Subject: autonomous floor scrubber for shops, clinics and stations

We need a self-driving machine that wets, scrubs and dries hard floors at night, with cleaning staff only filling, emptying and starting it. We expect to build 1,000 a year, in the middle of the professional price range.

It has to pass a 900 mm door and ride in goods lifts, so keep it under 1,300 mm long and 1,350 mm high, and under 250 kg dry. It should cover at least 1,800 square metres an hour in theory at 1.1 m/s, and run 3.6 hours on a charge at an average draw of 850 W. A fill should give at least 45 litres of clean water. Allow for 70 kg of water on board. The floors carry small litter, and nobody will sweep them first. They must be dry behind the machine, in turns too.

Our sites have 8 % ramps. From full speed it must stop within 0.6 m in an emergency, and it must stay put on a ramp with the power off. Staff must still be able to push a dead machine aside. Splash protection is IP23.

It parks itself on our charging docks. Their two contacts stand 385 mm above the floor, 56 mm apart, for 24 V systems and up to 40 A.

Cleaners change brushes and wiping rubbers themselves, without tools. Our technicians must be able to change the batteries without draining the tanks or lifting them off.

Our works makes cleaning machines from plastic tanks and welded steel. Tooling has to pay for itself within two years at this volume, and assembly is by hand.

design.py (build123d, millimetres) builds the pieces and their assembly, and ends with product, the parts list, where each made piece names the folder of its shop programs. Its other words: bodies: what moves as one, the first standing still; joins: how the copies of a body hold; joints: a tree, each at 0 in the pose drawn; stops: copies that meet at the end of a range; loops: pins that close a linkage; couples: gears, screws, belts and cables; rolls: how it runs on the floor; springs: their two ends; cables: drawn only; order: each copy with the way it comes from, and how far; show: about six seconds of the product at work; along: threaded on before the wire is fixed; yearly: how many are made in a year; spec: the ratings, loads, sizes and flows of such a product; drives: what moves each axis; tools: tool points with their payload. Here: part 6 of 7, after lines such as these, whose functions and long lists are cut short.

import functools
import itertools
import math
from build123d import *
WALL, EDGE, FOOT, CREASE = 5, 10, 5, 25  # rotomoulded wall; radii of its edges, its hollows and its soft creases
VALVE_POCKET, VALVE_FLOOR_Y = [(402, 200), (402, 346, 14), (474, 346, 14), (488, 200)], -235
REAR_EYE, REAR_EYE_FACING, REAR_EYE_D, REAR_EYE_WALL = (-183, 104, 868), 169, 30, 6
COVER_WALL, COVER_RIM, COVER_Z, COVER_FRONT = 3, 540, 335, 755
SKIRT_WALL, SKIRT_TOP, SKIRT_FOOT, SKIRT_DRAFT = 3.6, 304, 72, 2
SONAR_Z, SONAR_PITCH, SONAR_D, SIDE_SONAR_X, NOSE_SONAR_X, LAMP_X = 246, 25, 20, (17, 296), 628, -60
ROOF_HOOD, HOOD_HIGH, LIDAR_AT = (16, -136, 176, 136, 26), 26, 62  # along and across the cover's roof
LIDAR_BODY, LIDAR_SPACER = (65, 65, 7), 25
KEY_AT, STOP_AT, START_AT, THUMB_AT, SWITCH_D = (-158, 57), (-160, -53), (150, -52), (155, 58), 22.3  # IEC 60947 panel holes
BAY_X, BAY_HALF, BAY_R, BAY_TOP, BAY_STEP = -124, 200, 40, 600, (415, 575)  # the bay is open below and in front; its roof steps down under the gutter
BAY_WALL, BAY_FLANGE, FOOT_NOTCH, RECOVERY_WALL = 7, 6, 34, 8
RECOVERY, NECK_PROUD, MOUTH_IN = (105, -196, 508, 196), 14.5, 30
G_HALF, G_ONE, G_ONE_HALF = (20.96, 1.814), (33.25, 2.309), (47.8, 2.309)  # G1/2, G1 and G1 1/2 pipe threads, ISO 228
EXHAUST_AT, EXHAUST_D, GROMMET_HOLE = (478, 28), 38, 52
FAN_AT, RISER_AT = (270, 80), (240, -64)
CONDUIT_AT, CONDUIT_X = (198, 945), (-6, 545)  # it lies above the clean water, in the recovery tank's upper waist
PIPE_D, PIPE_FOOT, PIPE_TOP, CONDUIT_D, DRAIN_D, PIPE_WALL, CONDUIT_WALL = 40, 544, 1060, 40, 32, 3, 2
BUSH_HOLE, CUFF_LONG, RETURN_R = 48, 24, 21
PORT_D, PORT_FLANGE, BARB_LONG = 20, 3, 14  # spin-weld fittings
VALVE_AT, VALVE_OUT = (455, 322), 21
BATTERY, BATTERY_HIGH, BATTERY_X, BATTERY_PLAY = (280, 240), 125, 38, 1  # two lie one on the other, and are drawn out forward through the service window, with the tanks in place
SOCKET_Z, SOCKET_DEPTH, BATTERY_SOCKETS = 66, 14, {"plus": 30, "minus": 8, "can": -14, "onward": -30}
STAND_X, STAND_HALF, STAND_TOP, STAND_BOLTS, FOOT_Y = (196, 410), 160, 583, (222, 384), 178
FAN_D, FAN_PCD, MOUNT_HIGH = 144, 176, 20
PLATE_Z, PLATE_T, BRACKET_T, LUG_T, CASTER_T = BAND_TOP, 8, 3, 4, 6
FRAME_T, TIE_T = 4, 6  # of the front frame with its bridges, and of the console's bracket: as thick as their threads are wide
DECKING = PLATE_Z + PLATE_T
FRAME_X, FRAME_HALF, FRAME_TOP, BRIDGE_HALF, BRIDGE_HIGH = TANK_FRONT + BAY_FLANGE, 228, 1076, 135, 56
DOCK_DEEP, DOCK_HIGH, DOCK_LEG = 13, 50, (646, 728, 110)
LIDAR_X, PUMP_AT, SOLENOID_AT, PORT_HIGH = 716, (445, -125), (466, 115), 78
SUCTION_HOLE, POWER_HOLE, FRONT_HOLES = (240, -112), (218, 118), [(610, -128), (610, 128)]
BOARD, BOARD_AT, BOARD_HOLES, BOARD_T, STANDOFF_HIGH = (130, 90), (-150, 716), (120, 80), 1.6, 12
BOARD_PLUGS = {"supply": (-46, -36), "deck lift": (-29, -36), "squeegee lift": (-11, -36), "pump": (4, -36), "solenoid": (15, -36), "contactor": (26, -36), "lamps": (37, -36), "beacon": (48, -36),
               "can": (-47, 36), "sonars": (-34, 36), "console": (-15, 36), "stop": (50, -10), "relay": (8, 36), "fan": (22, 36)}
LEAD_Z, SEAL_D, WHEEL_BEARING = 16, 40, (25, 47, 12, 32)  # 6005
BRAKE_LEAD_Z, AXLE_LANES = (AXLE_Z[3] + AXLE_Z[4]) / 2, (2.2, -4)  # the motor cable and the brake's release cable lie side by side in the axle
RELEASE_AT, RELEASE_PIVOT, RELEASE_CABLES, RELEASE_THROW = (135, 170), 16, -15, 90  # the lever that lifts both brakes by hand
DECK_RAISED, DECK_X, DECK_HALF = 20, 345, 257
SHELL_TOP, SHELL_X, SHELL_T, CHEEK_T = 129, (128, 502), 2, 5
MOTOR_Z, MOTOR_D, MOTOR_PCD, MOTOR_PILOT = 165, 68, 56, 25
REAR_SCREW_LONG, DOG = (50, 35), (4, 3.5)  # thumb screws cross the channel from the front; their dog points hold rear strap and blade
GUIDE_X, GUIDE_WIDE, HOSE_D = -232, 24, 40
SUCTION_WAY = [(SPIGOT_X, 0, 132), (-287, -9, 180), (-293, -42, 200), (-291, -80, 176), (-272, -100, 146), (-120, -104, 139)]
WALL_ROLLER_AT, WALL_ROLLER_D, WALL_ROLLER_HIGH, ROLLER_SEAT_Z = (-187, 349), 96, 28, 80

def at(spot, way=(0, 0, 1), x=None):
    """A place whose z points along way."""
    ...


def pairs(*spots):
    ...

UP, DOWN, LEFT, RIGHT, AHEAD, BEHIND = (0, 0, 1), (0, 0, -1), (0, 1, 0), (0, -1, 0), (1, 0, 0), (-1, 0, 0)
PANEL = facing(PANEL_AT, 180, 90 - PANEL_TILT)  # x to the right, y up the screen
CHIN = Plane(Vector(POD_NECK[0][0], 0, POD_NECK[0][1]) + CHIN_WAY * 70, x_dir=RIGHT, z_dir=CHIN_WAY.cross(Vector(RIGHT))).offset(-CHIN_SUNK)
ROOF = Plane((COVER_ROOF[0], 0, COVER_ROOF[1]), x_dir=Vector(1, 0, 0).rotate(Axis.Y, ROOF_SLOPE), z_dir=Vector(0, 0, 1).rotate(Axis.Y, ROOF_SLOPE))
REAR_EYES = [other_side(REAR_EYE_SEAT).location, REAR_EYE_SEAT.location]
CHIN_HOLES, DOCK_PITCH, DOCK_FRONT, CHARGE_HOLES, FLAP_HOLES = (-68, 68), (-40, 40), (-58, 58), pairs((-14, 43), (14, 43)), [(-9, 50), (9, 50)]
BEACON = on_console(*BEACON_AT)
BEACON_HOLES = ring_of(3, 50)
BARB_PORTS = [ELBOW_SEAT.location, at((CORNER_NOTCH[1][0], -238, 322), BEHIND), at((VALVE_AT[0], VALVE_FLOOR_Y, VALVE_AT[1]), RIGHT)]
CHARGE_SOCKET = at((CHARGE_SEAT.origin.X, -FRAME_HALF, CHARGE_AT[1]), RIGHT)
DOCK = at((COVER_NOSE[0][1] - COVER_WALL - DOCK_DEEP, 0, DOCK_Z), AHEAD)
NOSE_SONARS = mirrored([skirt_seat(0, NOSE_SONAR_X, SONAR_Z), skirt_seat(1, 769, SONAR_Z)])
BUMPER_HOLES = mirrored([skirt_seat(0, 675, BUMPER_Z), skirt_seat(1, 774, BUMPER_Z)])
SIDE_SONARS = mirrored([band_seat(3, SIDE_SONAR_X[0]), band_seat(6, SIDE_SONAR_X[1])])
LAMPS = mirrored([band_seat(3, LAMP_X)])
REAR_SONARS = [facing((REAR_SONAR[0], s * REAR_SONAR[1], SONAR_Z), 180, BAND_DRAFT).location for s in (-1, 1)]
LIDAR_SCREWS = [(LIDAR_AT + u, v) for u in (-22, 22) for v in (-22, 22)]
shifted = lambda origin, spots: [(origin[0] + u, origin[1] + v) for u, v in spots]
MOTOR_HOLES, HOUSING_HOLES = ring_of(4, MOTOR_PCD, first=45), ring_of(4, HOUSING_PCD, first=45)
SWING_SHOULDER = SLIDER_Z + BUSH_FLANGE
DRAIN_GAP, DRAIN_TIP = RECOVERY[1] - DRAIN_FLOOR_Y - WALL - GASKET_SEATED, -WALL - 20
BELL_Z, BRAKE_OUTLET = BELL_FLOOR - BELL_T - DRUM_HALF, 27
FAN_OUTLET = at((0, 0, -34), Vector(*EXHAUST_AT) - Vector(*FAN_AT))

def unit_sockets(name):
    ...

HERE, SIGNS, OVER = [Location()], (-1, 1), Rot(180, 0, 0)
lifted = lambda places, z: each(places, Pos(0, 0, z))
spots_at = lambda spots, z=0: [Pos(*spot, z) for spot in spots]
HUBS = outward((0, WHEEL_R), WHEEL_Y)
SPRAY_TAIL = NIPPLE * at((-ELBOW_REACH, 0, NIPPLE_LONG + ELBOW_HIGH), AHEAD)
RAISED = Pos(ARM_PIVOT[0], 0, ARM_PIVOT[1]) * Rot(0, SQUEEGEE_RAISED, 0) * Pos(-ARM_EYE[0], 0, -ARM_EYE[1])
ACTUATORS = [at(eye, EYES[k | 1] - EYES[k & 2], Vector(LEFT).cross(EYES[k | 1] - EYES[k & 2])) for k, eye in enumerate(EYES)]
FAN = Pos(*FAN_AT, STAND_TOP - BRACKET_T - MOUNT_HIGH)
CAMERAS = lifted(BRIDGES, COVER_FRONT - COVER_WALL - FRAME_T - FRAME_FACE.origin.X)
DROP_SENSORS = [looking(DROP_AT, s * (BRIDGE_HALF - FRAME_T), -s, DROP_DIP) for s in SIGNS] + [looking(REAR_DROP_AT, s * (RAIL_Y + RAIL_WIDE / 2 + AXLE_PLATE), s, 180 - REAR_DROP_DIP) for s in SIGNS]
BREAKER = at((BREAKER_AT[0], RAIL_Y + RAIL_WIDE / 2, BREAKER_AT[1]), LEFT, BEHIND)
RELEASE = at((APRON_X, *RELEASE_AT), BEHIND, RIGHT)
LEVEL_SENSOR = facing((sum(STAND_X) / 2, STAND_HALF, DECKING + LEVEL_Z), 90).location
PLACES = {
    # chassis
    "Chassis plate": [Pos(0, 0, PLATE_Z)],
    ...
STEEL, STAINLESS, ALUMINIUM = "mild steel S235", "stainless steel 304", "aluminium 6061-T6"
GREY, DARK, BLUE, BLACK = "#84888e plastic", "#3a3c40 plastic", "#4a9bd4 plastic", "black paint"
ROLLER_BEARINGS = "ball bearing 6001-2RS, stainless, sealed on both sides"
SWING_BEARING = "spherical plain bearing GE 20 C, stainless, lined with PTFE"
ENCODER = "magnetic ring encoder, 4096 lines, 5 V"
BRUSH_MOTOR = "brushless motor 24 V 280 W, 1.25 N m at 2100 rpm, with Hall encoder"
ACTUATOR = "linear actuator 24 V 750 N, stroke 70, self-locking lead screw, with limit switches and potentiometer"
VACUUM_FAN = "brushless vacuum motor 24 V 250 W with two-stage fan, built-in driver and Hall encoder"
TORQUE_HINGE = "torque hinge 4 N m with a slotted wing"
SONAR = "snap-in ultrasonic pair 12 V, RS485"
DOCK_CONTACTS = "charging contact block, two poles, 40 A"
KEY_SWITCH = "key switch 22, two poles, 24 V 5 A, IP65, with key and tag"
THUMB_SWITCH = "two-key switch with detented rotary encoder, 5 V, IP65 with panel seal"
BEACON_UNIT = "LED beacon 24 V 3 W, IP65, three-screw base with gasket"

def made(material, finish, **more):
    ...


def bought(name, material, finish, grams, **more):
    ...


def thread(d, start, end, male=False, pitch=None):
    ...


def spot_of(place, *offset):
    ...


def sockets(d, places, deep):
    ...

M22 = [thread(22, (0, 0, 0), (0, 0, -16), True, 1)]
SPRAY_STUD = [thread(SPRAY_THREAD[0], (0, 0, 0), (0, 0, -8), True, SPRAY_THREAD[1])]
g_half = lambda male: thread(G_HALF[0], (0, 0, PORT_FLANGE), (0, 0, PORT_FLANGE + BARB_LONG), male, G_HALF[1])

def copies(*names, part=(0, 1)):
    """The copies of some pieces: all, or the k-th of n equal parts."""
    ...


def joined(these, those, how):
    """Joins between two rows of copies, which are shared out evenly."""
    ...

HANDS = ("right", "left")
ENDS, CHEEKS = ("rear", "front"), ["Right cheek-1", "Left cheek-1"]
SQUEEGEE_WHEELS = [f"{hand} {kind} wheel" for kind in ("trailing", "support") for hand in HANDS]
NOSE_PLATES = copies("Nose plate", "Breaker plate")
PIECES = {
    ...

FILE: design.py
    "Encoder ring": bought(ENCODER, "ferrite", "black plastic", 8),
    "Wheel drum": made(STEEL, "zinc steel"),
    "Tyre": made("rubber NR", "#77797a rubber"),
    "Outer wheel cover": made(ALUMINIUM, "aluminium"),
    "Inner wheel cover": made(ALUMINIUM, "aluminium"),
    "Cover O-ring": {"bought": "ORING 149.6x1.5", "material": "rubber NBR"},
    "Wheel bearing inner": {"bought": "BEARING 6005"},
    "Wheel bearing outer": {"bought": "BEARING 6005"},
    "Shaft seal": bought("radial shaft seal 25 x 40 x 7", "rubber NBR", "black rubber", 9),
    "Wheel screw": {"bought": "ISO4762 M4x12", "finish": "stainless steel"},
    # brush deck and its lift
    "Deck shell": made(STEEL, BLACK),
    "Right cheek": made(STEEL, BLACK),
    "Left cheek": made(STEEL, BLACK),
    "Idler plate": made(STEEL, BLACK),
    "Deck lug": made(STEEL, BLACK),
    "Spray bar": made(STAINLESS, BLACK),
    "Spray nipple": made(STAINLESS, BLACK),
    "Spray end": made(STAINLESS, BLACK),
    "Spray plug": bought("screw plug DIN 908 M10 x 1 with captive EPDM seal", "stainless steel 304", "stainless steel", 7, threads=SPRAY_STUD),
    "Spray elbow": bought("swivel elbow M10 x 1 with captive EPDM seal, barbed for hose bore 8", "stainless steel 304", "stainless steel", 26, threads=SPRAY_STUD),
    "Deck clevis": made(STEEL, BLACK),
    "Leaf lug": made(STEEL, BLACK),
    "Brush motor": bought(BRUSH_MOTOR, "aluminium", "black paint", 2100, threads=sockets(5, lifted(MOTOR_HOLES, -CHEEK_T), -10)),
    "Brush rotor": bought(BRUSH_MOTOR, "steel", "steel", 900),
    "Motor screw": {"bought": "ISO7380 M5x12", "finish": "stainless steel"},
    "Motor pulley": bought("timing pulley GT 18-3M-15, flanged, D bore 8", "steel", "zinc steel", 24),
    "Roller pulley": bought("timing pulley GT 60-3M-15, D bore 12", "aluminium", "aluminium", 100),
    "Timing belt": bought("timing belt GT 345-3M-15", "rubber CR", "black rubber", 15),
    "Roller brush": bought("cylindrical scrubbing brush 100 x 510, nylon on a PP core", "PA6", "#d8d8d0 plastic", 1700),
    "Bearing housing": made(ALUMINIUM, "aluminium"),
    "Housing screw": {"bought": "ISO7380 M4x8", "finish": "stainless steel"},
    "Roller bearing inner": bought(ROLLER_BEARINGS, "stainless steel 420", "stainless steel", 6),
    "Roller bearing outer": bought(ROLLER_BEARINGS, "stainless steel 420", "stainless steel", 16),
    "Roller seal": bought("radial shaft seal 16 x 28 x 7", "rubber NBR", "black rubber", 5),
    "Roller hub": made("stainless steel 303", "stainless steel"),
    "Cross pin": {"bought": "ISO2338 6x36"},
    "Hub clip": {"bought": "DIN6799 9"},
    "Belt guard": made(STAINLESS, "stainless steel"),
    "Guard screw": {"bought": "ISO7380 M4x6", "finish": "stainless steel"},
    "Blade carrier": made(STEEL, BLACK),
    "Blade leaf": made(STEEL, BLACK),
    "Side blade": made("rubber NR", "#b8383e rubber"),
    "Side strap": made(STEEL, BLACK),
    "Strap screw": bought("flat knurled thumb screw DIN 653 M4 x 10 with locking patch", "stainless steel 303", "stainless steel", 6.4, threads=[thread(4, (0, 0, 0), (0, 0, -10), True)]),
    "Thumb screw": bought("knurled thumb screw DIN 464 M5 x 10 with locking patch", "stainless steel 303", "stainless steel", 16, threads=[thread(5, (0, 0, 0), (0, 0, -10), True)]),
    "Debris drawer": made(STAINLESS, "stainless steel"),
    "Drawer end": made(STAINLESS, "stainless steel"),
    "Drawer front": made(STAINLESS, "stainless steel"),
    "Drawer runner": made(STAINLESS, BLACK),
    "Lift yoke": made(STEEL, BLACK),
    "Pivot bush": bought("flanged polymer bush 12 x 14 x 4", "acetal (POM)", "#d9c98a plastic", 1),
    "Pivot pin": made("stainless steel 303", "stainless steel"),
    "Pivot clip": {"bought": "DIN6799 9"},
    "Actuator case": bought(ACTUATOR, "aluminium", "#4a4c50 paint", 1000),
    "Actuator rod": bought(ACTUATOR, "steel", "chrome", 180),
    "Eye pin": made("stainless steel 303", "stainless steel"),
    "Eye washer": {"bought": "ISO7089 M8", "finish": "stainless steel"},
    "Eye clip": {"bought": "DIN6799 6"},
    # squeegee
    "Squeegee arm": made(STEEL, BLACK),
    "Lift lever": made(STEEL, BLACK),
    "Swing sleeve": made(STEEL, BLACK),
    "Stop plate": made(STEEL, BLACK),
    "Swing bush": bought("flanged polymer bush 20 x 23 x 7", "acetal (POM)", "#d9c98a plastic", 2),
    "Swing bearing outer": bought(SWING_BEARING, "stainless steel 420", "stainless steel", 34),
    "Swing bearing inner": bought(SWING_BEARING, "stainless steel 420", "stainless steel", 32),
    "Pitch plate": made(STAINLESS, "stainless steel"),
    "Pitch washer": bought("large washer ISO 7093 M5", "stainless steel 304", "stainless steel", 1.5),
    "Pitch screw": {"bought": "ISO4762 M5x12", "finish": "stainless steel"},
    "Squeegee carrier": made(STEEL, BLACK),
    "Swing pin": made(STAINLESS, "stainless steel", threads=[thread(10, (0, 0, SWING_SHOULDER + 16), (0, 0, SWING_SHOULDER + 2.5), True)]),
    "Stop pin": made(STEEL, BLACK),
    "Hose guide": made(STEEL, BLACK),
    "Swing washer": bought("large washer ISO 7093 M10", "stainless steel 304", "stainless steel", 12),
    "Swing nut": {"bought": "ISO7040 M10"},
    "Spring spacer": bought("shoulder spacer 10 x 5.3 x 9, neck 7 x 2.4", "stainless steel 304", "stainless steel", 4),
    "Centring spring": bought("extension spring 16 x 2, free length 90, fitted 113, 1.7 N/mm", "stainless spring steel 301", "stainless steel", 33),
    "Spring screw": {"bought": "ISO7380 M5x16", "finish": "stainless steel"},
    "Squeegee beam": made("aluminium A356", "#9a9a9c paint", threads=sockets(8, spots_at(pairs(WALL_ROLLER_AT), ROLLER_SEAT_Z), -16)),
    "Rear blade": made("rubber NBR", "#2f6f9c rubber"),
    "Rear strap": made(STAINLESS, "stainless steel"),
    "Front blade": made("rubber NBR", "#2f6f9c rubber"),
    "Front strap": made(STAINLESS, "stainless steel"),
    "End seal": made("rubber NBR", "black rubber"),
    "Rear blade screw": bought("knurled thumb screw M6 x 50 with dog point and locking patch", "stainless steel 303", "stainless steel", 29, threads=[thread(6, (0, 0, 0), (0, 0, -REAR_SCREW_LONG[0]), True)]),
    "Wing blade screw": bought("knurled thumb screw M6 x 35 with dog point and locking patch", "stainless steel 303", "stainless steel", 26, threads=[thread(6, (0, 0, 0), (0, 0, -REAR_SCREW_LONG[1]), True)]),
    "Front blade screw": bought("flat knurled thumb screw DIN 653 M4 x 12 with locking patch", "stainless steel 303", "stainless steel", 6.6, threads=[thread(4, (0, 0, 0), (0, 0, -12), True)]),
    "Star knob": bought("star knob 42 with stud M8 x 20", "PA6", "black plastic", 32, threads=[thread(8, (0, 0, 0), (0, 0, -20), True)]),
    "Wall roller": made("PA6", "#85878a plastic"),
    "Roller stud": {"bought": "ROD M8x55"},
    "Roller sleeve": bought("spacer 16 x 8.3 x 29", "stainless steel 304", "stainless steel", 33),
    "Roller washer": bought("large washer ISO 7093 M8", "stainless steel 304", "stainless steel", 6),
    "Dome nut": {"bought": "DIN1587 M8", "finish": "stainless steel"},
    "Wheel shim": made(STAINLESS, "stainless steel"),
    "Trailing fork": made(STAINLESS, "stainless steel"),
    "Fork screw": {"bought": "ISO4762 M5x12", "finish": "stainless steel"},
    "Trailing wheel": made("PA6", "#6f706c plastic"),
    "Trailing sleeve": bought("spacer 10 x 6.3 x 21", "stainless steel 304", "stainless steel", 8),
    "Trailing bolt": {"bought": "ISO7380 M6x35", "finish": "stainless steel"},
    "Trailing nut": {"bought": "ISO7040 M6"},
    "Suction hose": bought("corrugated suction hose, bore 32, with cuff 38", "TPE", "black rubber", 190, tube=HOSE_D),
    # battery bay
    "Battery": bought("LiFePO4 battery 12.8 V 120 Ah for two in series, with fuse, thermistor and a BMS that reports the state of charge on CAN", "steel", "#23262a paint", 14000),
    "Battery pad": made("rubber EPDM", "black rubber"),
    "Battery bracket": made(STEEL, BLACK),
    "Battery lining": bought("self-adhesive foam tape 12 x 1.5 with a glide film", "foam", "black rubber", 1),
    "Battery screw": {"bought": "ISO4762 M6x10", "finish": "stainless steel"},
    "Battery bar": made(STEEL, BLACK),
    "Battery bar screw": {"bought": "ISO7380 M5x10", "finish": "stainless steel"},
    "Pump": bought("diaphragm pump 24 V 30 W, 3 L/min, with strainer", "PP", "black plastic", 900),
    "Pump screw": {"bought": "ISO7380 M5x8", "finish": "stainless steel"},
    "Solenoid valve": bought("solenoid valve 24 V 6 W, normally closed, 1/4 inch", "PA6", "black plastic", 190),
    "Solenoid screw": {"bought": "ISO7380 M4x8", "finish": "stainless steel"},
    "Tank stand": made(STEEL, BLACK),
    "Stand leg": made(STEEL, BLACK),
    "Stand screw": {"bought": "ISO4762 M6x10", "finish": "stainless steel"},
    "Level sensor": bought("capacitive level sensor 12 V, RS485", "ABS", "black plastic", 35),
    "Level sensor screw": {"bought": "ISO7380 M3x5", "finish": "stainless steel"},
    "Stand pad": made("rubber EPDM", "black rubber"),
    "Fan mount": bought("rubber mount 20 x 20, M6 female at both ends", "rubber NR", "black rubber", 18, threads=[thread(6, (0, 0, 0), (0, 0, 8)), thread(6, (0, 0, MOUNT_HIGH), (0, 0, MOUNT_HIGH - 8))]),
    "Mount screw": {"bought": "ISO7380 M6x10", "finish": "stainless steel"},
    "Fan screw": {"bought": "ISO4762 M6x10", "finish": "stainless steel"},
    "Vacuum fan": bought(VACUUM_FAN, "aluminium", "zinc steel", 1900),
    "Pipe grommet": bought("pipe grommet for a 52 hole and a 40 pipe", "rubber EPDM", "black rubber", 16),
    "Fan impeller": bought(VACUUM_FAN, "aluminium", "aluminium", 450),
    # tanks
    "Clean tank": made("HDPE", GREY),
    "Recovery tank": made("HDPE", GREY),
    "Battery bay": made("HDPE", GREY),
    "Standpipe": made("HDPE", GREY),
    "Pipe bush": bought("tank connector G1 1/2 with weld flange and weld socket 40", "HDPE", GREY, 26, threads=[thread(G_ONE_HALF[0], (0, 0, STAND_TOP - BAY_TOP), (0, 0, STAND_TOP - BAY_TOP - 15), True, G_ONE_HALF[1])]),
    "Roof grommet": bought("tank grommet for a 60 hole and a 48 pipe", "rubber EPDM", "black rubber", 30),
    "Back nut": bought("flanged back nut G1 1/2", "PP", GREY, 14, threads=[thread(G_ONE_HALF[0], (0, 0, 0), (0, 0, 9), False, G_ONE_HALF[1])]),
    "Neck seal": bought("push-on edge seal with side lip for a 5 wall", "rubber EPDM", "black rubber", 90),
    "Conduit": made("HDPE", GREY),
    "Tank tie": made("HDPE", GREY),
    "Drain tube": bought("hose tail G1 to 32, with bead and collar", "PP", GREY, 28, threads=[thread(G_ONE[0], (0, 0, -WALL), (0, 0, DRAIN_TIP), True, G_ONE[1])]),
    "Drain boss": bought("spin-weld socket G1 with a gasket recess", "HDPE", GREY, 14, threads=[thread(G_ONE[0], (0, 0, DRAIN_GAP), (0, 0, -RECOVERY_WALL), False, G_ONE[1])]),
    "Drain gasket": made("rubber EPDM", "black rubber"),
    "Probe boss": bought("spin-weld socket M16 x 1.5", "HDPE", GREY, 4, threads=[thread(16, (0, 0, PORT_FLANGE), (0, 0, -8), False, 1.5)]),
    "Probe grommet": bought("membrane grommet for a 28 hole", "rubber EPDM", "black rubber", 4),
    "Waste probe": bought("capacitive level probe M16 x 1.5 for water and foam, 12 V, RS485", "PP", "black plastic", 40, threads=[thread(16, (0, 0, 0), (0, 0, -11), True, 1.5)]),
    "Tank boss": bought("spin-weld boss with blind M8 insert", "HDPE", GREY, 14, threads=[thread(8, (0, 0, PORT_FLANGE), (0, 0, -12))]),
    "Tank foot": bought("spin-weld boss with blind M8 insert, flange 6", "HDPE", GREY, 15, threads=[thread(8, (0, 0, BAY_FLANGE), (0, 0, -12))]),
    "Tank barb": bought("spin-weld hose barb 20", "HDPE", GREY, 6),
    "Tank nipple": bought("spin-weld nipple G1/2", "HDPE", GREY, 6, threads=[g_half(True)]),
    "Tank screw": {"bought": "ISO4762 M8x20", "finish": "stainless steel"},
    "Riser cuff": bought("rubber end cuff for pipe 40, screwed and bonded on the ribs of hose 40", "rubber EPDM", "black rubber", 45),
    "Riser clamp": bought("worm-drive hose clamp 40-60 x 9, DIN 3017", "stainless steel 304", "stainless steel", 22),
    "Float cage": bought("float shut-off with ball and foam filter, for a 40 pipe", "PP", "white plastic", 120),
    "Debris basket": made("PP", "#d9a514 plastic"),
    "Inlet elbow": bought("rubber return bend 40 with socket 45", "rubber EPDM", "black rubber", 45),
    "Fill cap": made("TPE", BLUE),
    "Ball valve": bought("ball valve with strainer and lever, sealed swivel nut G1/2 to barb 10", "brass", "nickel", 120, threads=[g_half(False)]),

    "Level hose": bought("clear wire-wound hose, bore 20", "TPU", "clear", 150, tube=28),
    "Level hose clamp": bought("worm-drive hose clamp 20-32 x 9, DIN 3017", "stainless steel 304", "stainless steel", 16),
    "Level hose clip": bought("spring tool clip for 28", "stainless spring steel 301", "stainless steel", 9),
    "Drain hose": bought("drain hose 38 with elbow cuff 32, pinch neck and cap on a strap", "rubber EPDM", "#3c3d40 rubber", 330, tube=38),
    "Drain clamp": bought("spring band clamp 40 x 12, DIN 3021", "spring steel", "zinc steel", 20),
    "Drain hose clip": bought("snap-in pipe clip 36", "PP", GREY, 16),
    "Clip insert": bought("knurled heat-set insert M4 x 9.5, closed end", "brass", "brass", 1.3, threads=[thread(4, (0, 0, 0), (0, 0, -8))]),
    "Clip screw": {"bought": "ISO7380 M4x8", "finish": "stainless steel"},
    "Lid": made("HDPE", GREY),
    "Lid gasket": bought("push-on edge seal for an 8 lip, with a soft sponge bulb 24 high, 0.05 N/mm at a quarter", "rubber EPDM", "black rubber", 170),
    "Hinge base": bought(TORQUE_HINGE, "zinc", "#84888e paint", 60),
    "Hinge wing": bought(TORQUE_HINGE, "zinc", "#84888e paint", 50),
    "Lid insert": {"bought": "INSERT M4x4"},
    "Wing screw": {"bought": "ISO7380 M4x8", "finish": "stainless steel"},
    "Hinge screw": {"bought": "ISO7380 M4x8", "finish": "stainless steel"},
    # bands and skirt
    "Rear band": made("ABS", GREY),
    "Right band": made("ABS", GREY),
    "Left band": made("ABS", GREY),
    "Band screw": {"bought": "ISO7380 M4x10", "finish": "stainless steel"},
    "Front skirt": made("ABS", GREY),
    "Skirt spacer": bought("spacer 12 x 5.3 x 11.5", "aluminium", "aluminium", 3),
    "Skirt screw": {"bought": "ISO7380 M5x20", "finish": "stainless steel"},
    "Bumper": bought("rubber safety edge with contact strip, 24 V", "rubber EPDM", "black rubber", 650, threads=sockets(5, BUMPER_HOLES, 5.5)),
    "Bumper screw": {"bought": "ISO7380 M5x8", "finish": "stainless steel"},
    "Sonar": bought(SONAR, "ABS", "black plastic", 22),
    "Sonar transducer": bought(SONAR, "aluminium", "aluminium", 2),
    "Marker lamp": bought("LED marker lamp 24 V 0.5 W", "PC", "white plastic", 14),
    # front frame, electrics and cover
    "Front frame": made(STEEL, BLACK),
    "Frame cheek": made(STEEL, BLACK),
    "Bulkhead seal": bought("push-on edge seal with bulb for a 4 plate", "rubber EPDM", "black rubber", 190),
    "Dock bridge": made(STEEL, BLACK),
    "Lidar bridge": made(STEEL, BLACK),
    "Cheek bolt": {"bought": "ISO7380 M6x20", "finish": "stainless steel"},
    "Cheek nut": {"bought": "ISO7040 M6"},
    "Frame screw": {"bought": "ISO4762 M6x10", "finish": "stainless steel"},
    "Tie screw": {"bought": "ISO4762 M8x16", "finish": "stainless steel"},
    "Standoff": {"bought": "STANDOFF M3x12"},
    "Controller board": made("FR4", "green plastic"),
    "Board screw": {"bought": "ISO4762 M3x8", "finish": "stainless steel"},
    "Navigation computer": bought("fanless computer 12 V 45 W with four USB ports, two CAN ports, Ethernet and inertial unit", "aluminium", "aluminium", 1400),
    "Wheel drive": bought("dual servo drive 24 V, 2 x 15 A, 30 A peak, CANopen, with brake outputs and buffered encoder outputs", "aluminium", "black paint", 450),
    "Brush drive": bought("dual brushless drive 24 V, 2 x 20 A, current limited, CANopen", "aluminium", "black paint", 480),
    "Converter": bought("DC-DC converter 24 V to 12 V 10 A, with enable input and five fused outputs", "aluminium", "aluminium", 380),
    "Contactor": bought("DC contactor 100 A, coil 24 V", "PA6", "black plastic", 380),
    "Fuse block": bought("covered fuse block 24 V with through bar 100 A, one 50 A and three blade fuses", "PA6", "black plastic", 220),
    "Drive fuse block": bought("covered fuse block 24 V with 60 A, 40 A and 15 A fuses", "PA6", "black plastic", 120),
    "Bus bar": bought("covered negative bus bar 24 V 150 A, seven studs", "PA6", "black plastic", 140),
    "Charge diode": bought("dual ideal diode 24 V 50 A", "aluminium", "aluminium", 160),
    "Safety relay": bought("programmable safety relay 24 V 6 A, with inputs for a two-channel stop, an 8k2 safety edge, two interlocks and two encoders, for safe direction and limited speed", "PA6", "#d9b514 plastic", 220),
    "Router": bought("4G and Wi-Fi router 12 V 4 W with three Ethernet ports", "aluminium", "aluminium", 220),
    "Sensor hub": bought("RS485 hub 12 V with nine powered ports", "ABS", "black plastic", 180),
    "Unit screw": {"bought": "ISO7380 M4x6", "finish": "stainless steel"},
    "Sensor bridge": made(STEEL, BLACK),
    "Bridge screw": {"bought": "ISO7380 M4x8", "finish": "stainless steel"},
    "Depth camera": bought("stereo depth camera, USB 5 V 2 W", "aluminium", "black paint", 75),
    "Camera screw": {"bought": "ISO7380 M4x6", "finish": "stainless steel"},
    "Low lidar": bought("2D lidar scanner 12 V 4 W", "PC", "black plastic", 150),
    "Low lidar screw": {"bought": "ISO7380 M4x8", "finish": "stainless steel"},
    "Front cover": made("ABS", GREY),
    "Cover washer": {"bought": "ISO7089 M4", "finish": "stainless steel"},
    "Cover screw": {"bought": "ISO7380 M4x8", "finish": "stainless steel"},
    "Lidar hood": made("ABS", "black plastic"),
    "Hood screw": {"bought": "TAPPING 4.2x13", "finish": "stainless steel"},
    "Lidar seal": bought("rubber collar 65 x 65 x 6", "rubber EPDM", "black rubber", 10),
    "Lidar grommet": bought("open grommet for a 22 hole", "rubber EPDM", "black rubber", 2),
    "Lidar spacer": bought("spacer 8 x 3.2 x 25", "aluminium", "aluminium", 3),
    "Top lidar": bought("3D lidar 12 V 7 W", "aluminium", "black paint", 265, threads=sockets(3, spots_at(shifted((-LIDAR_AT, 0), LIDAR_SCREWS)), 7)),
    "Top lidar screw": {"bought": "ISO4762 M3x35", "finish": "stainless steel"},
    "Dock block": bought(DOCK_CONTACTS, "PA6", "black plastic", 80, threads=sockets(6, [Pos(u, 0) for u in DOCK_PITCH], 9) + sockets(4, [Pos(u, 0, DOCK_DEEP) for u in DOCK_FRONT], -8)),
    "Dock contact": bought(DOCK_CONTACTS, "copper", "copper", 44),
    "Dock screw": {"bought": "ISO7380 M6x14", "finish": "stainless steel"},
    "Charging socket": bought("panel charging socket 50 A with interlock contact", "PA6", "black plastic", 140),
    "Socket screw": {"bought": "ISO7380 M4x8", "finish": "stainless steel"},
    "Charging flap": made("rubber EPDM", "#404246 rubber"),
    "Flap screw": {"bought": "ISO7380 M4x12", "finish": "stainless steel"},
    "Flap nut": {"bought": "ISO4032 M4", "finish": "stainless steel"},
    # console
    "Console bracket": made(STEEL, BLACK),
    "Bracket screw": {"bought": "ISO4762 M8x16", "finish": "stainless steel"},
    "Console housing": made("HDPE", GREY),
    "Bracket gasket": bought("push-on edge seal for a 5 wall, with a sponge bulb 6.4 high", "rubber EPDM", "black rubber", 70),
    "Conduit gasket": bought("push-on edge seal for a 5 wall, with a sponge bulb 5.4 high", "rubber EPDM", "black rubber", 15),
    "Console sleeve": bought("spacer 8 x 6.3 x 16", "stainless steel 304", "stainless steel", 2.5),
    "Console washer": {"bought": "ISO7089 M6", "finish": "blackened steel"},
    "Console screw": {"bought": "ISO7380 M6x25", "finish": "stainless steel"},
    "Foot washer": bought("large washer ISO 7093 M8", "stainless steel 304", "stainless steel", 6),
    "Foot screw": {"bought": "ISO4762 M8x20", "finish": "stainless steel"},
    "Console insert": {"bought": "INSERT M4x5"},
    "Bezel": made("PC-ABS", "#3b3b37 plastic"),
    "Bezel gasket": made("foam", "black rubber"),
    "Bezel screw": {"bought": "ISO4762 M4x10", "finish": "stainless steel"},
    "Touchscreen": bought("10.1 inch touchscreen 12 V 6 W, front IP65", "glass", "#a9b4cf plastic", 620),
    "Screen gasket": made("foam", "black rubber"),
    "Screen screw": {"bought": "TAPPING 4.2x9.5", "finish": "stainless steel"},
    "Key switch": bought(KEY_SWITCH, "zinc", "chrome", 55, threads=M22),
    "Key": bought(KEY_SWITCH, "brass", "#c9c9cc plastic", 20),
    "Stop button": bought("emergency stop button 22, two NC contacts, 24 V 5 A, IP65 with panel seal", "PA6", "#a8222c plastic", 45, threads=M22),
    "Start button": bought("lit push button 22, 24 V, IP65 with panel seal", "PA6", "#8fd1b0 plastic", 30, threads=M22),
    "Thumb switch": bought(THUMB_SWITCH, "PA6", "black plastic", 60, threads=M22),
    "Knob spindle": bought(THUMB_SWITCH, "stainless steel 303", "stainless steel", 16),
    "Speed knob": made("TPE", BLUE),
    "Switch nut": bought("panel nut M22 x 1", "PA6", "black plastic", 2, threads=[thread(22, (0, 0, 0), (0, 0, 5), False, 1)]),
    "Beacon base": bought(BEACON_UNIT, "PC", "#b5481c plastic", 60, threads=sockets(4, BEACON_HOLES, 10)),
    "Beacon lens": bought(BEACON_UNIT, "PC", "#f2a516 plastic", 35),
    "Beacon screw": {"bought": "ISO7380 M4x12", "finish": "stainless steel"},
    "Handle post": made("aluminium 6063-T6", "#85888d paint"),
    "Handle bar": made(ALUMINIUM, "#6b6c6c paint"),
    "Handle screw": {"bought": "ISO4762 M6x25", "finish": "stainless steel"},
    "Post washer": bought("large washer ISO 7093 M5", "stainless steel 304", "stainless steel", 1.5),
    "Post screw": {"bought": "ISO7380 M5x16", "finish": "stainless steel"},
    "Handle well": made("TPE", DARK),
    "Vent": made("TPE", DARK),
    "Left vent": made("TPE", DARK),
    "Grip": made("TPE", DARK),
    "Rear sensor": bought("snap-in ultrasonic sensor 30, 12 V, RS485", "PBT", DARK, 20),
    "Rear camera": bought("flanged stereo depth camera, USB 5 V 2 W, IP65 with flange seal", "aluminium", "black paint", 110),
    "Rear camera screw": {"bought": "ISO7380 M4x8", "finish": "stainless steel"},
}

# ---------------------------------------------------------------- harness and hoses, all
RED, SHEATH, DATA, WATER = "red rubber", "black rubber", "#55606c rubber", "clear"
TRUNK_Y, TRUNK_Z, TRUNK_X, RISEN_Z = 140, 246, (288, 540), 335
OVER_WINDOW, UNDER_WINDOW = ([(s * 142, z) for s in SIGNS] for z in (562, 385))  # the harness is tied round the service window, and leaves the batteries' way free
PAST_WINDOW = [[(s * 105, 578), corner] for s, corner in zip(SIGNS, OVER_WINDOW)]


def cable(d, finish, *way):
    """A cable through corners that are rounded to three diameters; a name is the body that carries the corners after it."""
    body, corners = "frame", []
    for item in way:
        if isinstance(item, str):
            body = item
        else:
            corners.append((body, Vector(item)))
    runs = [(b - a).normalized() for (_, a), (_, b) in zip(corners, corners[1:])]
    through = [(*corners[0], runs[0])]
    for (body, corner), come, go in zip(corners[1:], runs, runs[1:]):
        leg = max(3.05 * d * math.tan(math.radians(come.get_angle(go)) / 2), d)
        through += [(body, corner - come * leg, come), (body, corner + go * leg, go)]
    return {"d": d, "finish": finish, "through": [[body, [round(v, 2) for v in spot], [round(v, 4) for v in run]] for body, spot, run in (*through, (*corners[-1], runs[-1]))]}


def behind(place, deep, lead, u=0, v=0):
    """The end of a lead at the back of a unit, and its first corner."""
    return [spot_of(place, u, v, -deep), spot_of(place, u, v, -deep - lead)]


def plug(name, use):
    """A socket of a unit on the front frame."""
    return spot_of(PLACES[name][0] * Pos(unit_sockets(name)[use]))


def header(name):
    return spot_of(PLACES["Controller board"][0], *BOARD_PLUGS[name], BOARD_T)


def lane(x, socket, *corners):
    """Straight out of a socket to the plane x, and on in that plane through corners (y, z)."""
    return [socket, (x, *socket[1:]), *((x, *corner) for corner in corners)]


def jumper(d, finish, x, one, other, *corners):
    return link(d, finish, lane(x, one, *corners), lane(x, other))


def front_hole(s, u, v):
    """Up through the chassis into the front compartment; u and v are the lane in the bundle."""
    x, y = FRONT_HOLES[s > 0]
    return [(x - v, y + u, TRUNK_Z + v), (x - v, y + u, RISEN_Z)]


def trunk(s, u, v):
    return [*((x, s * TRUNK_Y + u, TRUNK_Z + v) for x in TRUNK_X), *front_hole(s, u, v)]


def from_bay(u, v):
    x, y = POWER_HOLE
    return [(x + v, y + u, RISEN_Z), (x + v, y + u, TRUNK_Z + v), *trunk(1, u, v)]


def from_console(u, v, x):
    """Through the conduit, to the plane x."""
    y, z = CONDUIT_AT
    return [(-48 + u, y + u, z + v), (x, y + u, z + v)]


def link(d, finish, one, other, *between):
    """From one end to another, each given from its socket outward."""
    return cable(d, finish, *one, *between, *other[::-1])


def wheel_leads(k):
    """The motor cable through the hollow axle, its cores to the windings, the encoder and the brake, and the brake's release cable."""
    s, axle, (x, beside) = SIGNS[k], lambda *spot: spot_of(HUBS[k], *spot), AXLE_LANES
    way = trunk(s, 12, 0)[:-1] if k else trunk(s, -7, 4)
    core = lambda d, z, *ends: cable(d, RED, axle(x, 0, -28), axle(x / 2, 0, z), *ends)
    lever = behind(RELEASE, 0, 36, -3 * s, RELEASE_CABLES) + [(60, 100, 85), (60, -100, 85)] * (k == 0)
    return [link(7, SHEATH, [axle(x, 0, -28), axle(x, 0, -106)], lane(610 if k else 640, plug("Wheel drive", HANDS[k])), (40, s * 138, way[0][2]), *way),
            core(2.8, LEAD_Z, axle(0, 38, LEAD_Z - 3)), core(1.5, LEAD_Z - 1, axle(0, 24, LEAD_Z - 1), axle(0, 24, LEAD_Z + 4)), core(1.5, BRAKE_LEAD_Z, axle(2.5, BRAKE_OUTLET, BRAKE_LEAD_Z)),
            cable(3, SHEATH, *lever, axle(beside, 0, -122), axle(beside, 0, -45), axle(-1, -1, BRAKE_LEAD_Z), axle(-1, BRAKE_OUTLET, BRAKE_LEAD_Z))]


def band_leads(s):
    """One bus from sonar to sonar along a side, and the leads of that side's two drop sensors."""
    k = s > 0
    row = [NOSE_SONARS[2 * k + 1], NOSE_SONARS[2 * k], SIDE_SONARS[2 * k + 1], SIDE_SONARS[2 * k], REAR_SONARS[k]]
    leads = [14, 40, 42, 42, 40]
    end = lambda j, side: behind(row[j], 14, leads[j], s * side * SONAR_PITCH / 2)
    corner, past = [(-160, s * 220, SONAR_Z)], [(175, 560)] if k else PAST_WINDOW[0]
    drop = lambda j, lead: behind(DROP_SENSORS[j] * at((0, 16, 10), RIGHT), 0, lead)
    return [link(3.5, DATA, end(0, -1), lane(644 + s, plug("Sensor hub", HANDS[k]), *past), (730, s * 140, TRUNK_Z - 3), *front_hole(s, 0, -16)),
            *(link(3.5, DATA, end(j, 1), end(j + 1, -1), *corner * (j == 3)) for j in range(4)),
            link(3, DATA, drop(k, 40), lane(682, plug("Sensor hub", f"front_{HANDS[k]}"))),
            link(3, DATA, drop(2 + k, 12), lane(652 + s, plug("Sensor hub", f"rear_{HANDS[k]}"), *past), (740, s * 208, TRUNK_Z + 24), (740, s * 134, TRUNK_Z - 20), *front_hole(s, -4 * s, -17))]


pole = lambda k, use, lead: behind(PLACES["Battery"][k] * at((BATTERY[0] / 2 + SOCKET_DEPTH, BATTERY_SOCKETS[use], SOCKET_Z), BEHIND), 0, lead)
over_hole = lambda u, v, z: [(POWER_HOLE[0] + v, POWER_HOLE[1] + u, z), *from_bay(u, v)[1:]]
switch = lambda spot, u=0: behind(PANEL.location * Pos(spot), 46, 18, u)
HOSE_END = RAISED * Pos(SUCTION_WAY[-1])
stud = lambda u, lead: behind(BREAKER * at((u, 43, -38), RIGHT), 0, lead)
top_lead = lambda v: behind(ROOF.location * Pos(LIDAR_AT, v), COVER_WALL - LIDAR_SPACER, 60)
low_lead = lambda y, x: [(LIDAR_X - 30, y, DECKING + 10), (x, y, DECKING + 10)]
TO_BOARD = [(-95, 692), (150, 566)]
CABLES = [
    # supply
    link(9, RED, pole(0, "plus", 31), stud(12, 88), *over_hole(-5, 5, DECKING + SOCKET_Z)[:-2]),
    link(9, RED, pole(0, "minus", 34), pole(1, "plus", 30)),
    link(9, RED, stud(-12, 50), lane(660, plug("Fuse block", "in"), OVER_WINDOW[1]), *front_hole(1, 4, 5)),
    link(9, SHEATH, pole(1, "minus", 30), lane(650, plug("Bus bar", "battery"), (195, 520)), (240, 8, 384), *over_hole(5, 12, 384)),
    jumper(9, RED, 645, plug("Fuse block", "through"), plug("Contactor", "in")),
    jumper(9, RED, 640, plug("Contactor", "out"), plug("Drive fuse block", "in")),
    jumper(7, RED, 622, plug("Drive fuse block", "wheel"), plug("Wheel drive", "plus")),
    jumper(7, RED, 632, plug("Drive fuse block", "brush"), plug("Brush drive", "plus"), OVER_WINDOW[0]),
    jumper(7, SHEATH, 630, plug("Bus bar", "wheel"), plug("Wheel drive", "minus")),
    jumper(7, SHEATH, 668, plug("Bus bar", "brush"), plug("Brush drive", "minus"), (100, 690), OVER_WINDOW[0]),
    jumper(5, SHEATH, 600, plug("Bus bar", "drives"), plug("Drive fuse block", "minus")),
    jumper(5, SHEATH, 624, plug("Bus bar", "fuses"), plug("Fuse block", "minus")),
    link(7, RED, behind(DOCK, 16, 76, u=-4), lane(680, plug("Charge diode", "dock"), UNDER_WINDOW[0])),
    link(7, SHEATH, behind(DOCK, 16, 66, u=4), lane(690, plug("Bus bar", "dock"), (180, 560), UNDER_WINDOW[1])),
    link(7, RED, behind(CHARGE_SOCKET, 0, 34, v=-11), lane(CHARGE_SOCKET.position.X, plug("Charge diode", "socket"))),
    link(7, SHEATH, behind(CHARGE_SOCKET, 0, 53, v=11), lane(656, plug("Bus bar", "socket"), (-170, 700))),
    jumper(7, RED, 612, plug("Charge diode", "out"), plug("Fuse block", "charge")),
    jumper(5, SHEATH, 626, plug("Fuse block", "converter"), plug("Converter", "supply")),
    jumper(6, SHEATH, 604, plug("Fuse block", "board"), header("supply"), (-100, 690)),
    *(jumper(4, SHEATH, x, plug("Converter", use), plug(name, "supply")) for x, use, name in ((634, "computer", "Navigation computer"), (606, "router", "Router"), (598, "hub", "Sensor hub"))),
    link(4, SHEATH, lane(662, plug("Converter", "low"), (-172, 560), UNDER_WINDOW[0]), low_lead(-10, 662)),
    link(4, SHEATH, lane(640, plug("Converter", "top")), top_lead(-6)),
    # stop circuit
    jumper(4, SHEATH, 642, plug("Fuse block", "relay"), plug("Safety relay", "supply")),
    link(3, RED, behind(CHARGE_SOCKET, 0, 22, u=11), lane(648, plug("Safety relay", "interlock"), (-170, 730))),
    link(3, SHEATH, [(788, -90, 64), (740, -90, 64), (740, -112, TRUNK_Z - 16)], lane(674, plug("Safety relay", "bumper"), *PAST_WINDOW[0]), *front_hole(-1, 9, -13)),
    link(5, RED, behind(PANEL.location * Pos(STOP_AT), 46, 50), lane(650, plug("Safety relay", "stop")), *from_console(9, -6, 650)),
    link(3, RED, behind(PLACES["Release switch"][0], 0, 50), lane(646, plug("Safety relay", "release"), *PAST_WINDOW[1]), (60, 128, TRUNK_Z - 16), *trunk(1, 1, -14)),
    jumper(4, DATA, 614, plug("Safety relay", "speed"), plug("Wheel drive", "speed"), *PAST_WINDOW[1]),
    jumper(4, RED, 616, plug("Safety relay", "run"), header("stop")),
    jumper(3, DATA, 610, plug("Safety relay", "status"), header("relay")),
    jumper(3, SHEATH, 654, header("contactor"), plug("Contactor", "coil")),
    # data
    link(4, DATA, pole(0, "onward", 16), pole(1, "can", 16)),
    link(4, DATA, pole(0, "can", 16), lane(672, plug("Navigation computer", "battery"), *PAST_WINDOW[1]), (208, 60, 338), *over_hole(-12, -8, 338)),
    jumper(5, DATA, 628, plug("Navigation computer", "net"), plug("Router", "computer")),
    jumper(4, DATA, 620, plug("Navigation computer", "can"), plug("Wheel drive", "can"), *PAST_WINDOW[1]),
    jumper(4, DATA, 626, plug("Wheel drive", "onward"), plug("Brush drive", "can"), *OVER_WINDOW[::-1]),
    jumper(4, DATA, 618, plug("Brush drive", "onward"), header("can")),
    *(link(4, DATA, behind(camera, 25, 26), lane(697, plug("Navigation computer", use))) for camera, use in zip(CAMERAS, ("front", "upper"))),
    link(4, DATA, low_lead(4, 670), lane(670, plug("Router", "low"), *PAST_WINDOW[1], UNDER_WINDOW[1])),
    link(6, DATA, top_lead(3), lane(640, plug("Router", "top"))),
    jumper(3.5, DATA, 602, plug("Sensor hub", "board"), header("sonars"), (-20, 850), (-100, 760)),
    link(3, DATA, behind(PLACES["Waste probe"][0] * OVER, FRAME_X + FRAME_T + 8 - RECOVERY[2] - PORT_FLANGE, 20), lane(594, plug("Sensor hub", "waste"))),
    # drives
    *wheel_leads(0), *wheel_leads(1),
    *(link(8, SHEATH, ["deck", (DECK_X + MOTOR_D / 2, s * 138, MOTOR_Z), (DECK_X + 80, s * 138, MOTOR_Z), (500, s * 136, MOTOR_Z - 8), "frame", (535, s * 134, TRUNK_Z - 14)],
           lane(623 + 27 * k, plug("Brush drive", HANDS[k])), *front_hole(s, s * 6, -13)[:1 + k]) for k, s in enumerate(SIGNS)),
    link(5, SHEATH, ["deck actuator", spot_of(ACTUATORS[0], 0, 58, 34), (DECK_X, 100, 332), "frame", (290, 112, 376), (240, 108, 376)], lane(676, header("deck lift"), *TO_BOARD), *from_bay(-10, 12)),
    link(5, SHEATH, ["squeegee actuator", spot_of(ACTUATORS[2], 0, 38, 125), spot_of(ACTUATORS[2], 0, 38, 215), "frame", (130, 120, TRUNK_Z - 12)], lane(682, header("squeegee lift"), *TO_BOARD), *trunk(1, -6, -12)),
    link(6, SHEATH, [(FAN_AT[0], FAN_AT[1], FAN.position.Z - 160), (FAN_AT[0], FAN_AT[1], 378), (236, 118, 372)], lane(660, plug("Drive fuse block", "fan"), (172, 560)), *from_bay(0, 13)),
    link(3, DATA, [(FAN_AT[0], FAN_AT[1] + 14, FAN.position.Z - 160), (FAN_AT[0], FAN_AT[1] + 14, 384), (238, 126, 378)], lane(638, header("fan"), *PAST_WINDOW[1]), *from_bay(7, 13)),
    link(4, SHEATH, [(PUMP_AT[0], PUMP_AT[1] + 125, DECKING + 42), (PUMP_AT[0], 70, DECKING + 42), (392, 72, DECKING + 42), (372, 138, 362), (240, 134, 362)], lane(687, header("pump"), *TO_BOARD), *from_bay(12, 9)),
    link(4, SHEATH, [(SOLENOID_AT[0] - 62, SOLENOID_AT[1], DECKING + 41), (370, SOLENOID_AT[1], DECKING + 41), (300, 128, 368), (234, 104, 368)], lane(692, header("solenoid"), *TO_BOARD), *from_bay(-13, 5)),
    # sensors and lamps round the foot
    *band_leads(-1), *band_leads(1),
    link(3, SHEATH, behind(LAMPS[0], 14, 30, 4), lane(596, header("lamps"), *PAST_WINDOW[0]), (560, -232, SONAR_Z + 9), (736, -212, SONAR_Z + 9), (736, -134, TRUNK_Z - 8), *front_hole(-1, 7, -15)),
    link(3, SHEATH, behind(LAMPS[0], 14, 30, -4), behind(LAMPS[1], 14, 30, 4), *((-146, s * 214, PLATE_Z - 7) for s in SIGNS)),
    link(3, DATA, behind(LEVEL_SENSOR * at((0, 14, 16), RIGHT), 0, 42), lane(664, plug("Sensor hub", "clean"), *PAST_WINDOW[1]), (303, 140, 380), (230, 140, 374), *from_bay(13, -4)),
    # console
    link(8, DATA, behind(PANEL.location, 38, 70, v=-10), lane(676, plug("Navigation computer", "screen"), (95, 880)), *from_console(-7, 5, 676)),
    link(6, SHEATH, behind(PANEL.location * Pos(START_AT), 46, 50), lane(666, header("console"), (-90, 770)), *from_console(4, 8, 666)),
    link(4, DATA, behind(CHIN.location, 28, 30), lane(686, plug("Navigation computer", "rear"), (85, 880)), *from_console(-10, -5, 686)),
    link(3, DATA, behind(REAR_EYES[1], 14 + REAR_EYE_WALL - SKIRT_WALL, 24, 5), lane(600, plug("Sensor hub", "console")), *from_console(-3, -12, 600)),
    link(3, DATA, *(behind(eye, 14 + REAR_EYE_WALL - SKIRT_WALL, 24, -5 * s) for eye, s in zip(REAR_EYES, SIGNS))),
    link(3, SHEATH, switch(STOP_AT, 5), switch(KEY_AT, 4)), link(3, SHEATH, switch(START_AT, -5), switch(THUMB_AT)),
    link(3, SHEATH, behind(PANEL.location * Pos(KEY_AT), 46, 50, -4), lane(612, plug("Converter", "key")), *from_console(3, -12, 612)),
    link(3, SHEATH, behind(BEACON, 0, 86), lane(658, header("beacon"), (90, 900)), *from_console(12, 2, 658)),
    cable(12, WATER, spot_of(BARB_PORTS[2], 0, -28, VALVE_OUT), (VALVE_AT[0], VALVE_FLOOR_Y - VALVE_OUT, 223), (*PUMP_AT, 223), (*PUMP_AT, DECKING + 6)),
    cable(12, WATER, *((x, y, DECKING + PORT_HIGH) for x, y in ((PUMP_AT[0], PUMP_AT[1] + 60), (PUMP_AT[0], 42), (SOLENOID_AT[0], 72), (SOLENOID_AT[0], SOLENOID_AT[1] - 23)))),
    # the deck's hose hangs in a loop: it is 255 long, and its ends are 190 apart with the deck at its lowest
    cable(10, WATER, (*SOLENOID_AT, DECKING + 6), (*SOLENOID_AT, 252), (404, 46, 248), "deck", spot_of(SPRAY_TAIL, 0, 0, -52), spot_of(SPRAY_TAIL)),
    cable(HOSE_D, SHEATH, "squeegee", spot_of(HOSE_END), spot_of(HOSE_END, 50, 0, 0), "frame", (30, SUCTION_HOLE[1], 178), (*SUCTION_HOLE, 178), (*SUCTION_HOLE, 350), (*RISER_AT, 470), (*RISER_AT, PIPE_FOOT - CUFF_LONG)),
    cable(EXHAUST_D, SHEATH, spot_of(FAN * FAN_OUTLET, 0, 0, FAN_D / 2 + 24), (*EXHAUST_AT, (FAN * FAN_OUTLET).position.Z), (*EXHAUST_AT, PLATE_Z - 12))]

product = {
    "name": "Autonomous floor scrubber robot",
    "yearly": 1000,
    "pieces": {name: spec if "bought" in spec else {"folder": name.lower().replace(" ", "_"), **spec} for name, spec in PIECES.items()},
    "bodies": {
        "frame": ["Chassis plate-1"],
        **{f"{hand} wheel": copies("Wheel drum", "Tyre", "Magnet ring", "Outer wheel cover", "Inner wheel cover", "Cover O-ring", "Wheel bearing outer", "Shaft seal", "Brake disc",
                                   "Encoder ring", "Wheel screw", part=(k, 2)) for k, hand in enumerate(HANDS)},
        "caster swivel": copies("Caster fork"),
        "caster wheel": copies("Caster wheel"),
        **{f"{end} link": copies("Lift yoke", part=(k, 2)) + copies("Pivot bush")[4 * k:4 * k + 4] for k, end in enumerate(ENDS)},
        "deck": copies("Deck shell", "Right cheek", "Left cheek", "Idler plate", "Spray bar", "Spray nipple", "Spray end", "Spray plug", "Spray elbow", "Leaf lug", "Brush motor", "Motor screw", "Timing belt", "Bearing housing", "Housing screw",
                       "Roller bearing outer", "Roller seal", "Belt guard", "Guard screw", "Blade carrier", "Blade leaf", "Side blade", "Side strap", "Strap screw", "Thumb screw",
                       "Debris drawer", "Drawer end", "Drawer front", "Drawer runner", "Deck clevis", "Deck lug")
        + copies("Pivot pin", "Pivot clip", part=(1, 5)) + copies("Pivot pin", "Pivot clip", part=(3, 5)),
        **{f"{end} roller": copies("Roller brush", "Roller hub", "Cross pin", "Hub clip", "Roller pulley", part=(k, 2)) + copies("Roller bearing inner", part=(k, 4))
           + copies("Roller bearing inner", part=(k + 2, 4)) for k, end in enumerate(ENDS)},
        **{f"{end} rotor": copies("Brush rotor", "Motor pulley", part=(k, 2)) for k, end in enumerate(ENDS)},
        "deck actuator": ["Actuator case-1"],
        "deck rod": ["Actuator rod-1"],
        "deck pin": copies("Eye pin", "Eye washer", "Eye clip", part=(1, 4)),
        "squeegee actuator": ["Actuator case-2"],
        "squeegee rod": ["Actuator rod-2"],
        "squeegee arm": copies("Squeegee arm", "Lift lever", "Swing sleeve", "Stop plate", "Swing bearing outer", "Pitch plate", "Pitch washer", "Pitch screw")
        + copies("Pivot bush", part=(4, 5)) + copies("Spring spacer", "Spring screw", part=(1, 2)),
        "squeegee roll": copies("Swing bearing inner"),
        "squeegee pin": copies("Eye pin", "Eye washer", "Eye clip", part=(3, 4)),
        "squeegee": copies("Squeegee carrier", "Swing pin", "Stop pin", "Hose guide", "Swing bush", "Swing washer", "Swing nut", "Squeegee beam", "Rear blade", "Rear strap", "Front blade", "Front strap",
                           "Rear blade screw", "Wing blade screw", "Front blade screw", "Star knob", "Roller stud", "Roller sleeve", "Roller washer", "Dome nut", "Trailing fork", "Fork screw",
                           "Trailing sleeve", "Trailing bolt", "Trailing nut", "Wheel shim", "End seal", "Suction hose", "Centring spring") + copies("Spring spacer", "Spring screw", part=(0, 2)),
        **{f"{hand} wall roller": copies("Wall roller", part=(k, 2)) for k, hand in enumerate(HANDS)},
        **{name: [wheel] for name, wheel in zip(SQUEEGEE_WHEELS, copies("Trailing wheel"))},
        "fan": copies("Fan impeller"),
        "lid": copies("Lid", "Lid insert", "Hinge wing", "Wing screw"),
        "brake release": copies("Release lever", "Release magnet"),
        "speed knob": copies("Speed knob", "Knob spindle")},
    "joins": [
        # Screws in tapped metal are set with medium thread lock. MIG fillets on steel, TIG on stainless
        *joined(copies("Rail", "Axle bracket", "Caster bracket", "Arm hanger", "Actuator arch", "Lift clevis", "Actuator lug", "Battery ramp") + NOSE_PLATES, "Chassis plate", "weld"), *joined("Battery ramp", "Actuator arch", "weld"),
        *joined("Axle bracket", "Rail", "weld"), *joined(NOSE_PLATES, "Rail", "weld"), *joined("Bumper bar", NOSE_PLATES, "weld"), *joined("Frame cheek", "Front frame", "weld"),
        *joined(CHEEKS + copies("Spray nipple", "Deck clevis", "Deck lug"), "Deck shell", "weld"),
        *joined(copies("Spray nipple", "Spray end"), "Spray bar", "weld"), *joined("Spray end", CHEEKS, "weld"),
        *(join for cheek in CHEEKS for join in joined("Drawer runner", [cheek], "weld")), *joined("Debris drawer", "Drawer runner", "rests"),
        *joined("Leaf lug", CHEEKS, "weld"), *joined("Blade leaf", "Blade carrier", "weld"),
        *joined("Stand leg", "Tank stand", "weld"), *joined(copies("Drawer end", "Drawer front"), "Debris drawer", "weld"),
        *joined(copies("Lift lever", "Swing sleeve"), "Squeegee arm", "weld"), *joined("Stop plate", "Swing sleeve", "weld"),
        *joined(copies("Swing pin", "Stop pin", "Hose guide"), "Squeegee carrier", "weld"),
        # on polyethylene: an extrusion weld along the bay's flange, hot-gas welds round bushes, ties and conduit, spin welds on the bosses and the ties' tips
        *joined(copies("Battery bay", "Conduit", "Tank boss", "Tank foot", "Tank barb", "Tank nipple", "Tank tie"), "Clean tank", "weld"), *joined("Tank tie", "Battery bay", "weld"),
        *joined("Standpipe", "Pipe bush", "weld"), *joined(copies("Pipe bush", "Drain boss", "Probe boss"), "Recovery tank", "weld"),
        # hub motors
        *(join for name, how in (("Hub stator", "press"), ("Axle grommet", "press"), ("Wheel bearing inner", "press"), ("Brake coil", "press"), ("Encoder head", "glue")) for join in joined(name, "Wheel axle", how)),
        *joined("Magnet ring", "Wheel drum", "glue"), *joined("Tyre", "Wheel drum", "glue"), *joined("Brake disc", "Inner wheel cover", "glue"), *joined("Encoder ring", "Outer wheel cover", "glue"),
        *joined(copies("Wheel bearing outer")[::2], "Outer wheel cover", "press"), *joined(copies("Wheel bearing outer")[1::2], "Inner wheel cover", "press"), *joined("Shaft seal", "Inner wheel cover", "press"),
        # deck and lifts; the pulleys sit on flats, with retaining compound
        *(join for k in (0, 1) for ring, seat in (("Roller bearing outer", "Bearing housing"), ("Roller bearing inner", "Roller hub")) for join in joined(copies(ring, part=(k, 2)), seat, "press")),
        # a roller is a slip fit on its two hubs, whose bearings shut it in, and their cross pins drive it
        *joined("Roller brush", "Roller hub", "rests"),
        *joined("Roller seal", "Bearing housing", "press"), *joined("Cross pin", "Roller hub", "press"), *joined("Hub clip", "Roller hub", "snap"), *joined("Roller pulley", copies("Roller hub")[::2], "glue"), *joined("Motor pulley", "Brush rotor", "glue"),
        *joined(copies("Pivot bush")[:8], "Lift yoke", "press"), *joined(copies("Pivot bush")[8:], "Squeegee arm", "press"), *joined("Swing bush", "Swing pin", "press"),
        *joined("Swing bearing outer", "Swing sleeve", "press"), *joined("Release magnet", "Release lever", "glue"),
        *joined("Pivot clip", "Pivot pin", "snap"), *joined("Eye clip", "Eye pin", "snap"), *joined("Suction hose", "Squeegee beam", "press"), *joined("End seal", "Squeegee beam", "glue"),
        # tanks and their fittings; the brass inserts, here and in the console, are melted in rather than pressed
        *joined(copies("Power grommet", "Front grommet"), "Chassis plate", "snap"), *joined("Stand pad", "Tank stand", "glue"), *joined("Battery pad", "Battery bar", "glue"), *joined("Battery lining", "Battery bracket", "glue"), ["Pipe grommet-2", "Standpipe-1", "press"], ["Debris basket-1", "Standpipe-2", "rests"],
        *joined("Lid gasket", "Recovery tank", "press"), *joined("Fill cap", "Clean tank", "snap"), *joined("Level hose", "Tank barb", "press"), *joined("Level hose clamp", "Level hose", "clamp"),
        *joined("Lid insert", "Lid", "press"), *joined("Clip insert", "Clean tank", "press"), *joined("Drain hose", "Drain tube", "press"), *joined("Drain hose", copies("Drain hose clip", "Drain clamp"), "clamp"),
        *joined("Pipe grommet", copies("Vacuum fan", "Float cage"), "snap"), ["Riser cuff-1", "Standpipe-2", "press"], *joined("Riser clamp", "Riser cuff", "clamp"),
        ["Drain gasket-1", "Drain boss-1", "press"], *joined("Roof grommet", "Battery bay", "snap"), *joined("Probe grommet", "Clean tank", "snap"), *joined("Neck seal", "Clean tank", "press"), *joined("Inlet elbow", "Debris basket", "press"),
        # sensors, covers and console
        *joined(copies("Sonar")[:2], "Rear band", "snap"), *joined(copies("Sonar")[2:6], copies("Right band", "Left band"), "snap"), *joined(copies("Sonar")[6:], "Front skirt", "snap"),
        *joined("Marker lamp", copies("Right band", "Left band"), "snap"), *joined("Standoff", "Front frame", "press"), *joined("Bulkhead seal", "Front frame", "press"), *joined("Lidar seal", "Top lidar", "press"),
        *joined("Lidar grommet", "Lidar bridge", "snap"),
        *joined(copies("Console insert", "Vent", "Left vent", "Grip", "Handle well"), "Console housing", "press"), *joined("Rear sensor", "Console housing", "snap"),
        *joined(copies("Bracket gasket", "Conduit gasket"), "Console housing", "press"), *joined("Bezel gasket", "Bezel", "press"), *joined("Screen gasket", "Touchscreen", "glue"),
        *joined("Speed knob", "Knob spindle", "press"), *joined("Beacon lens", "Beacon base", "press"), *joined("Dock contact", "Dock block", "press")],
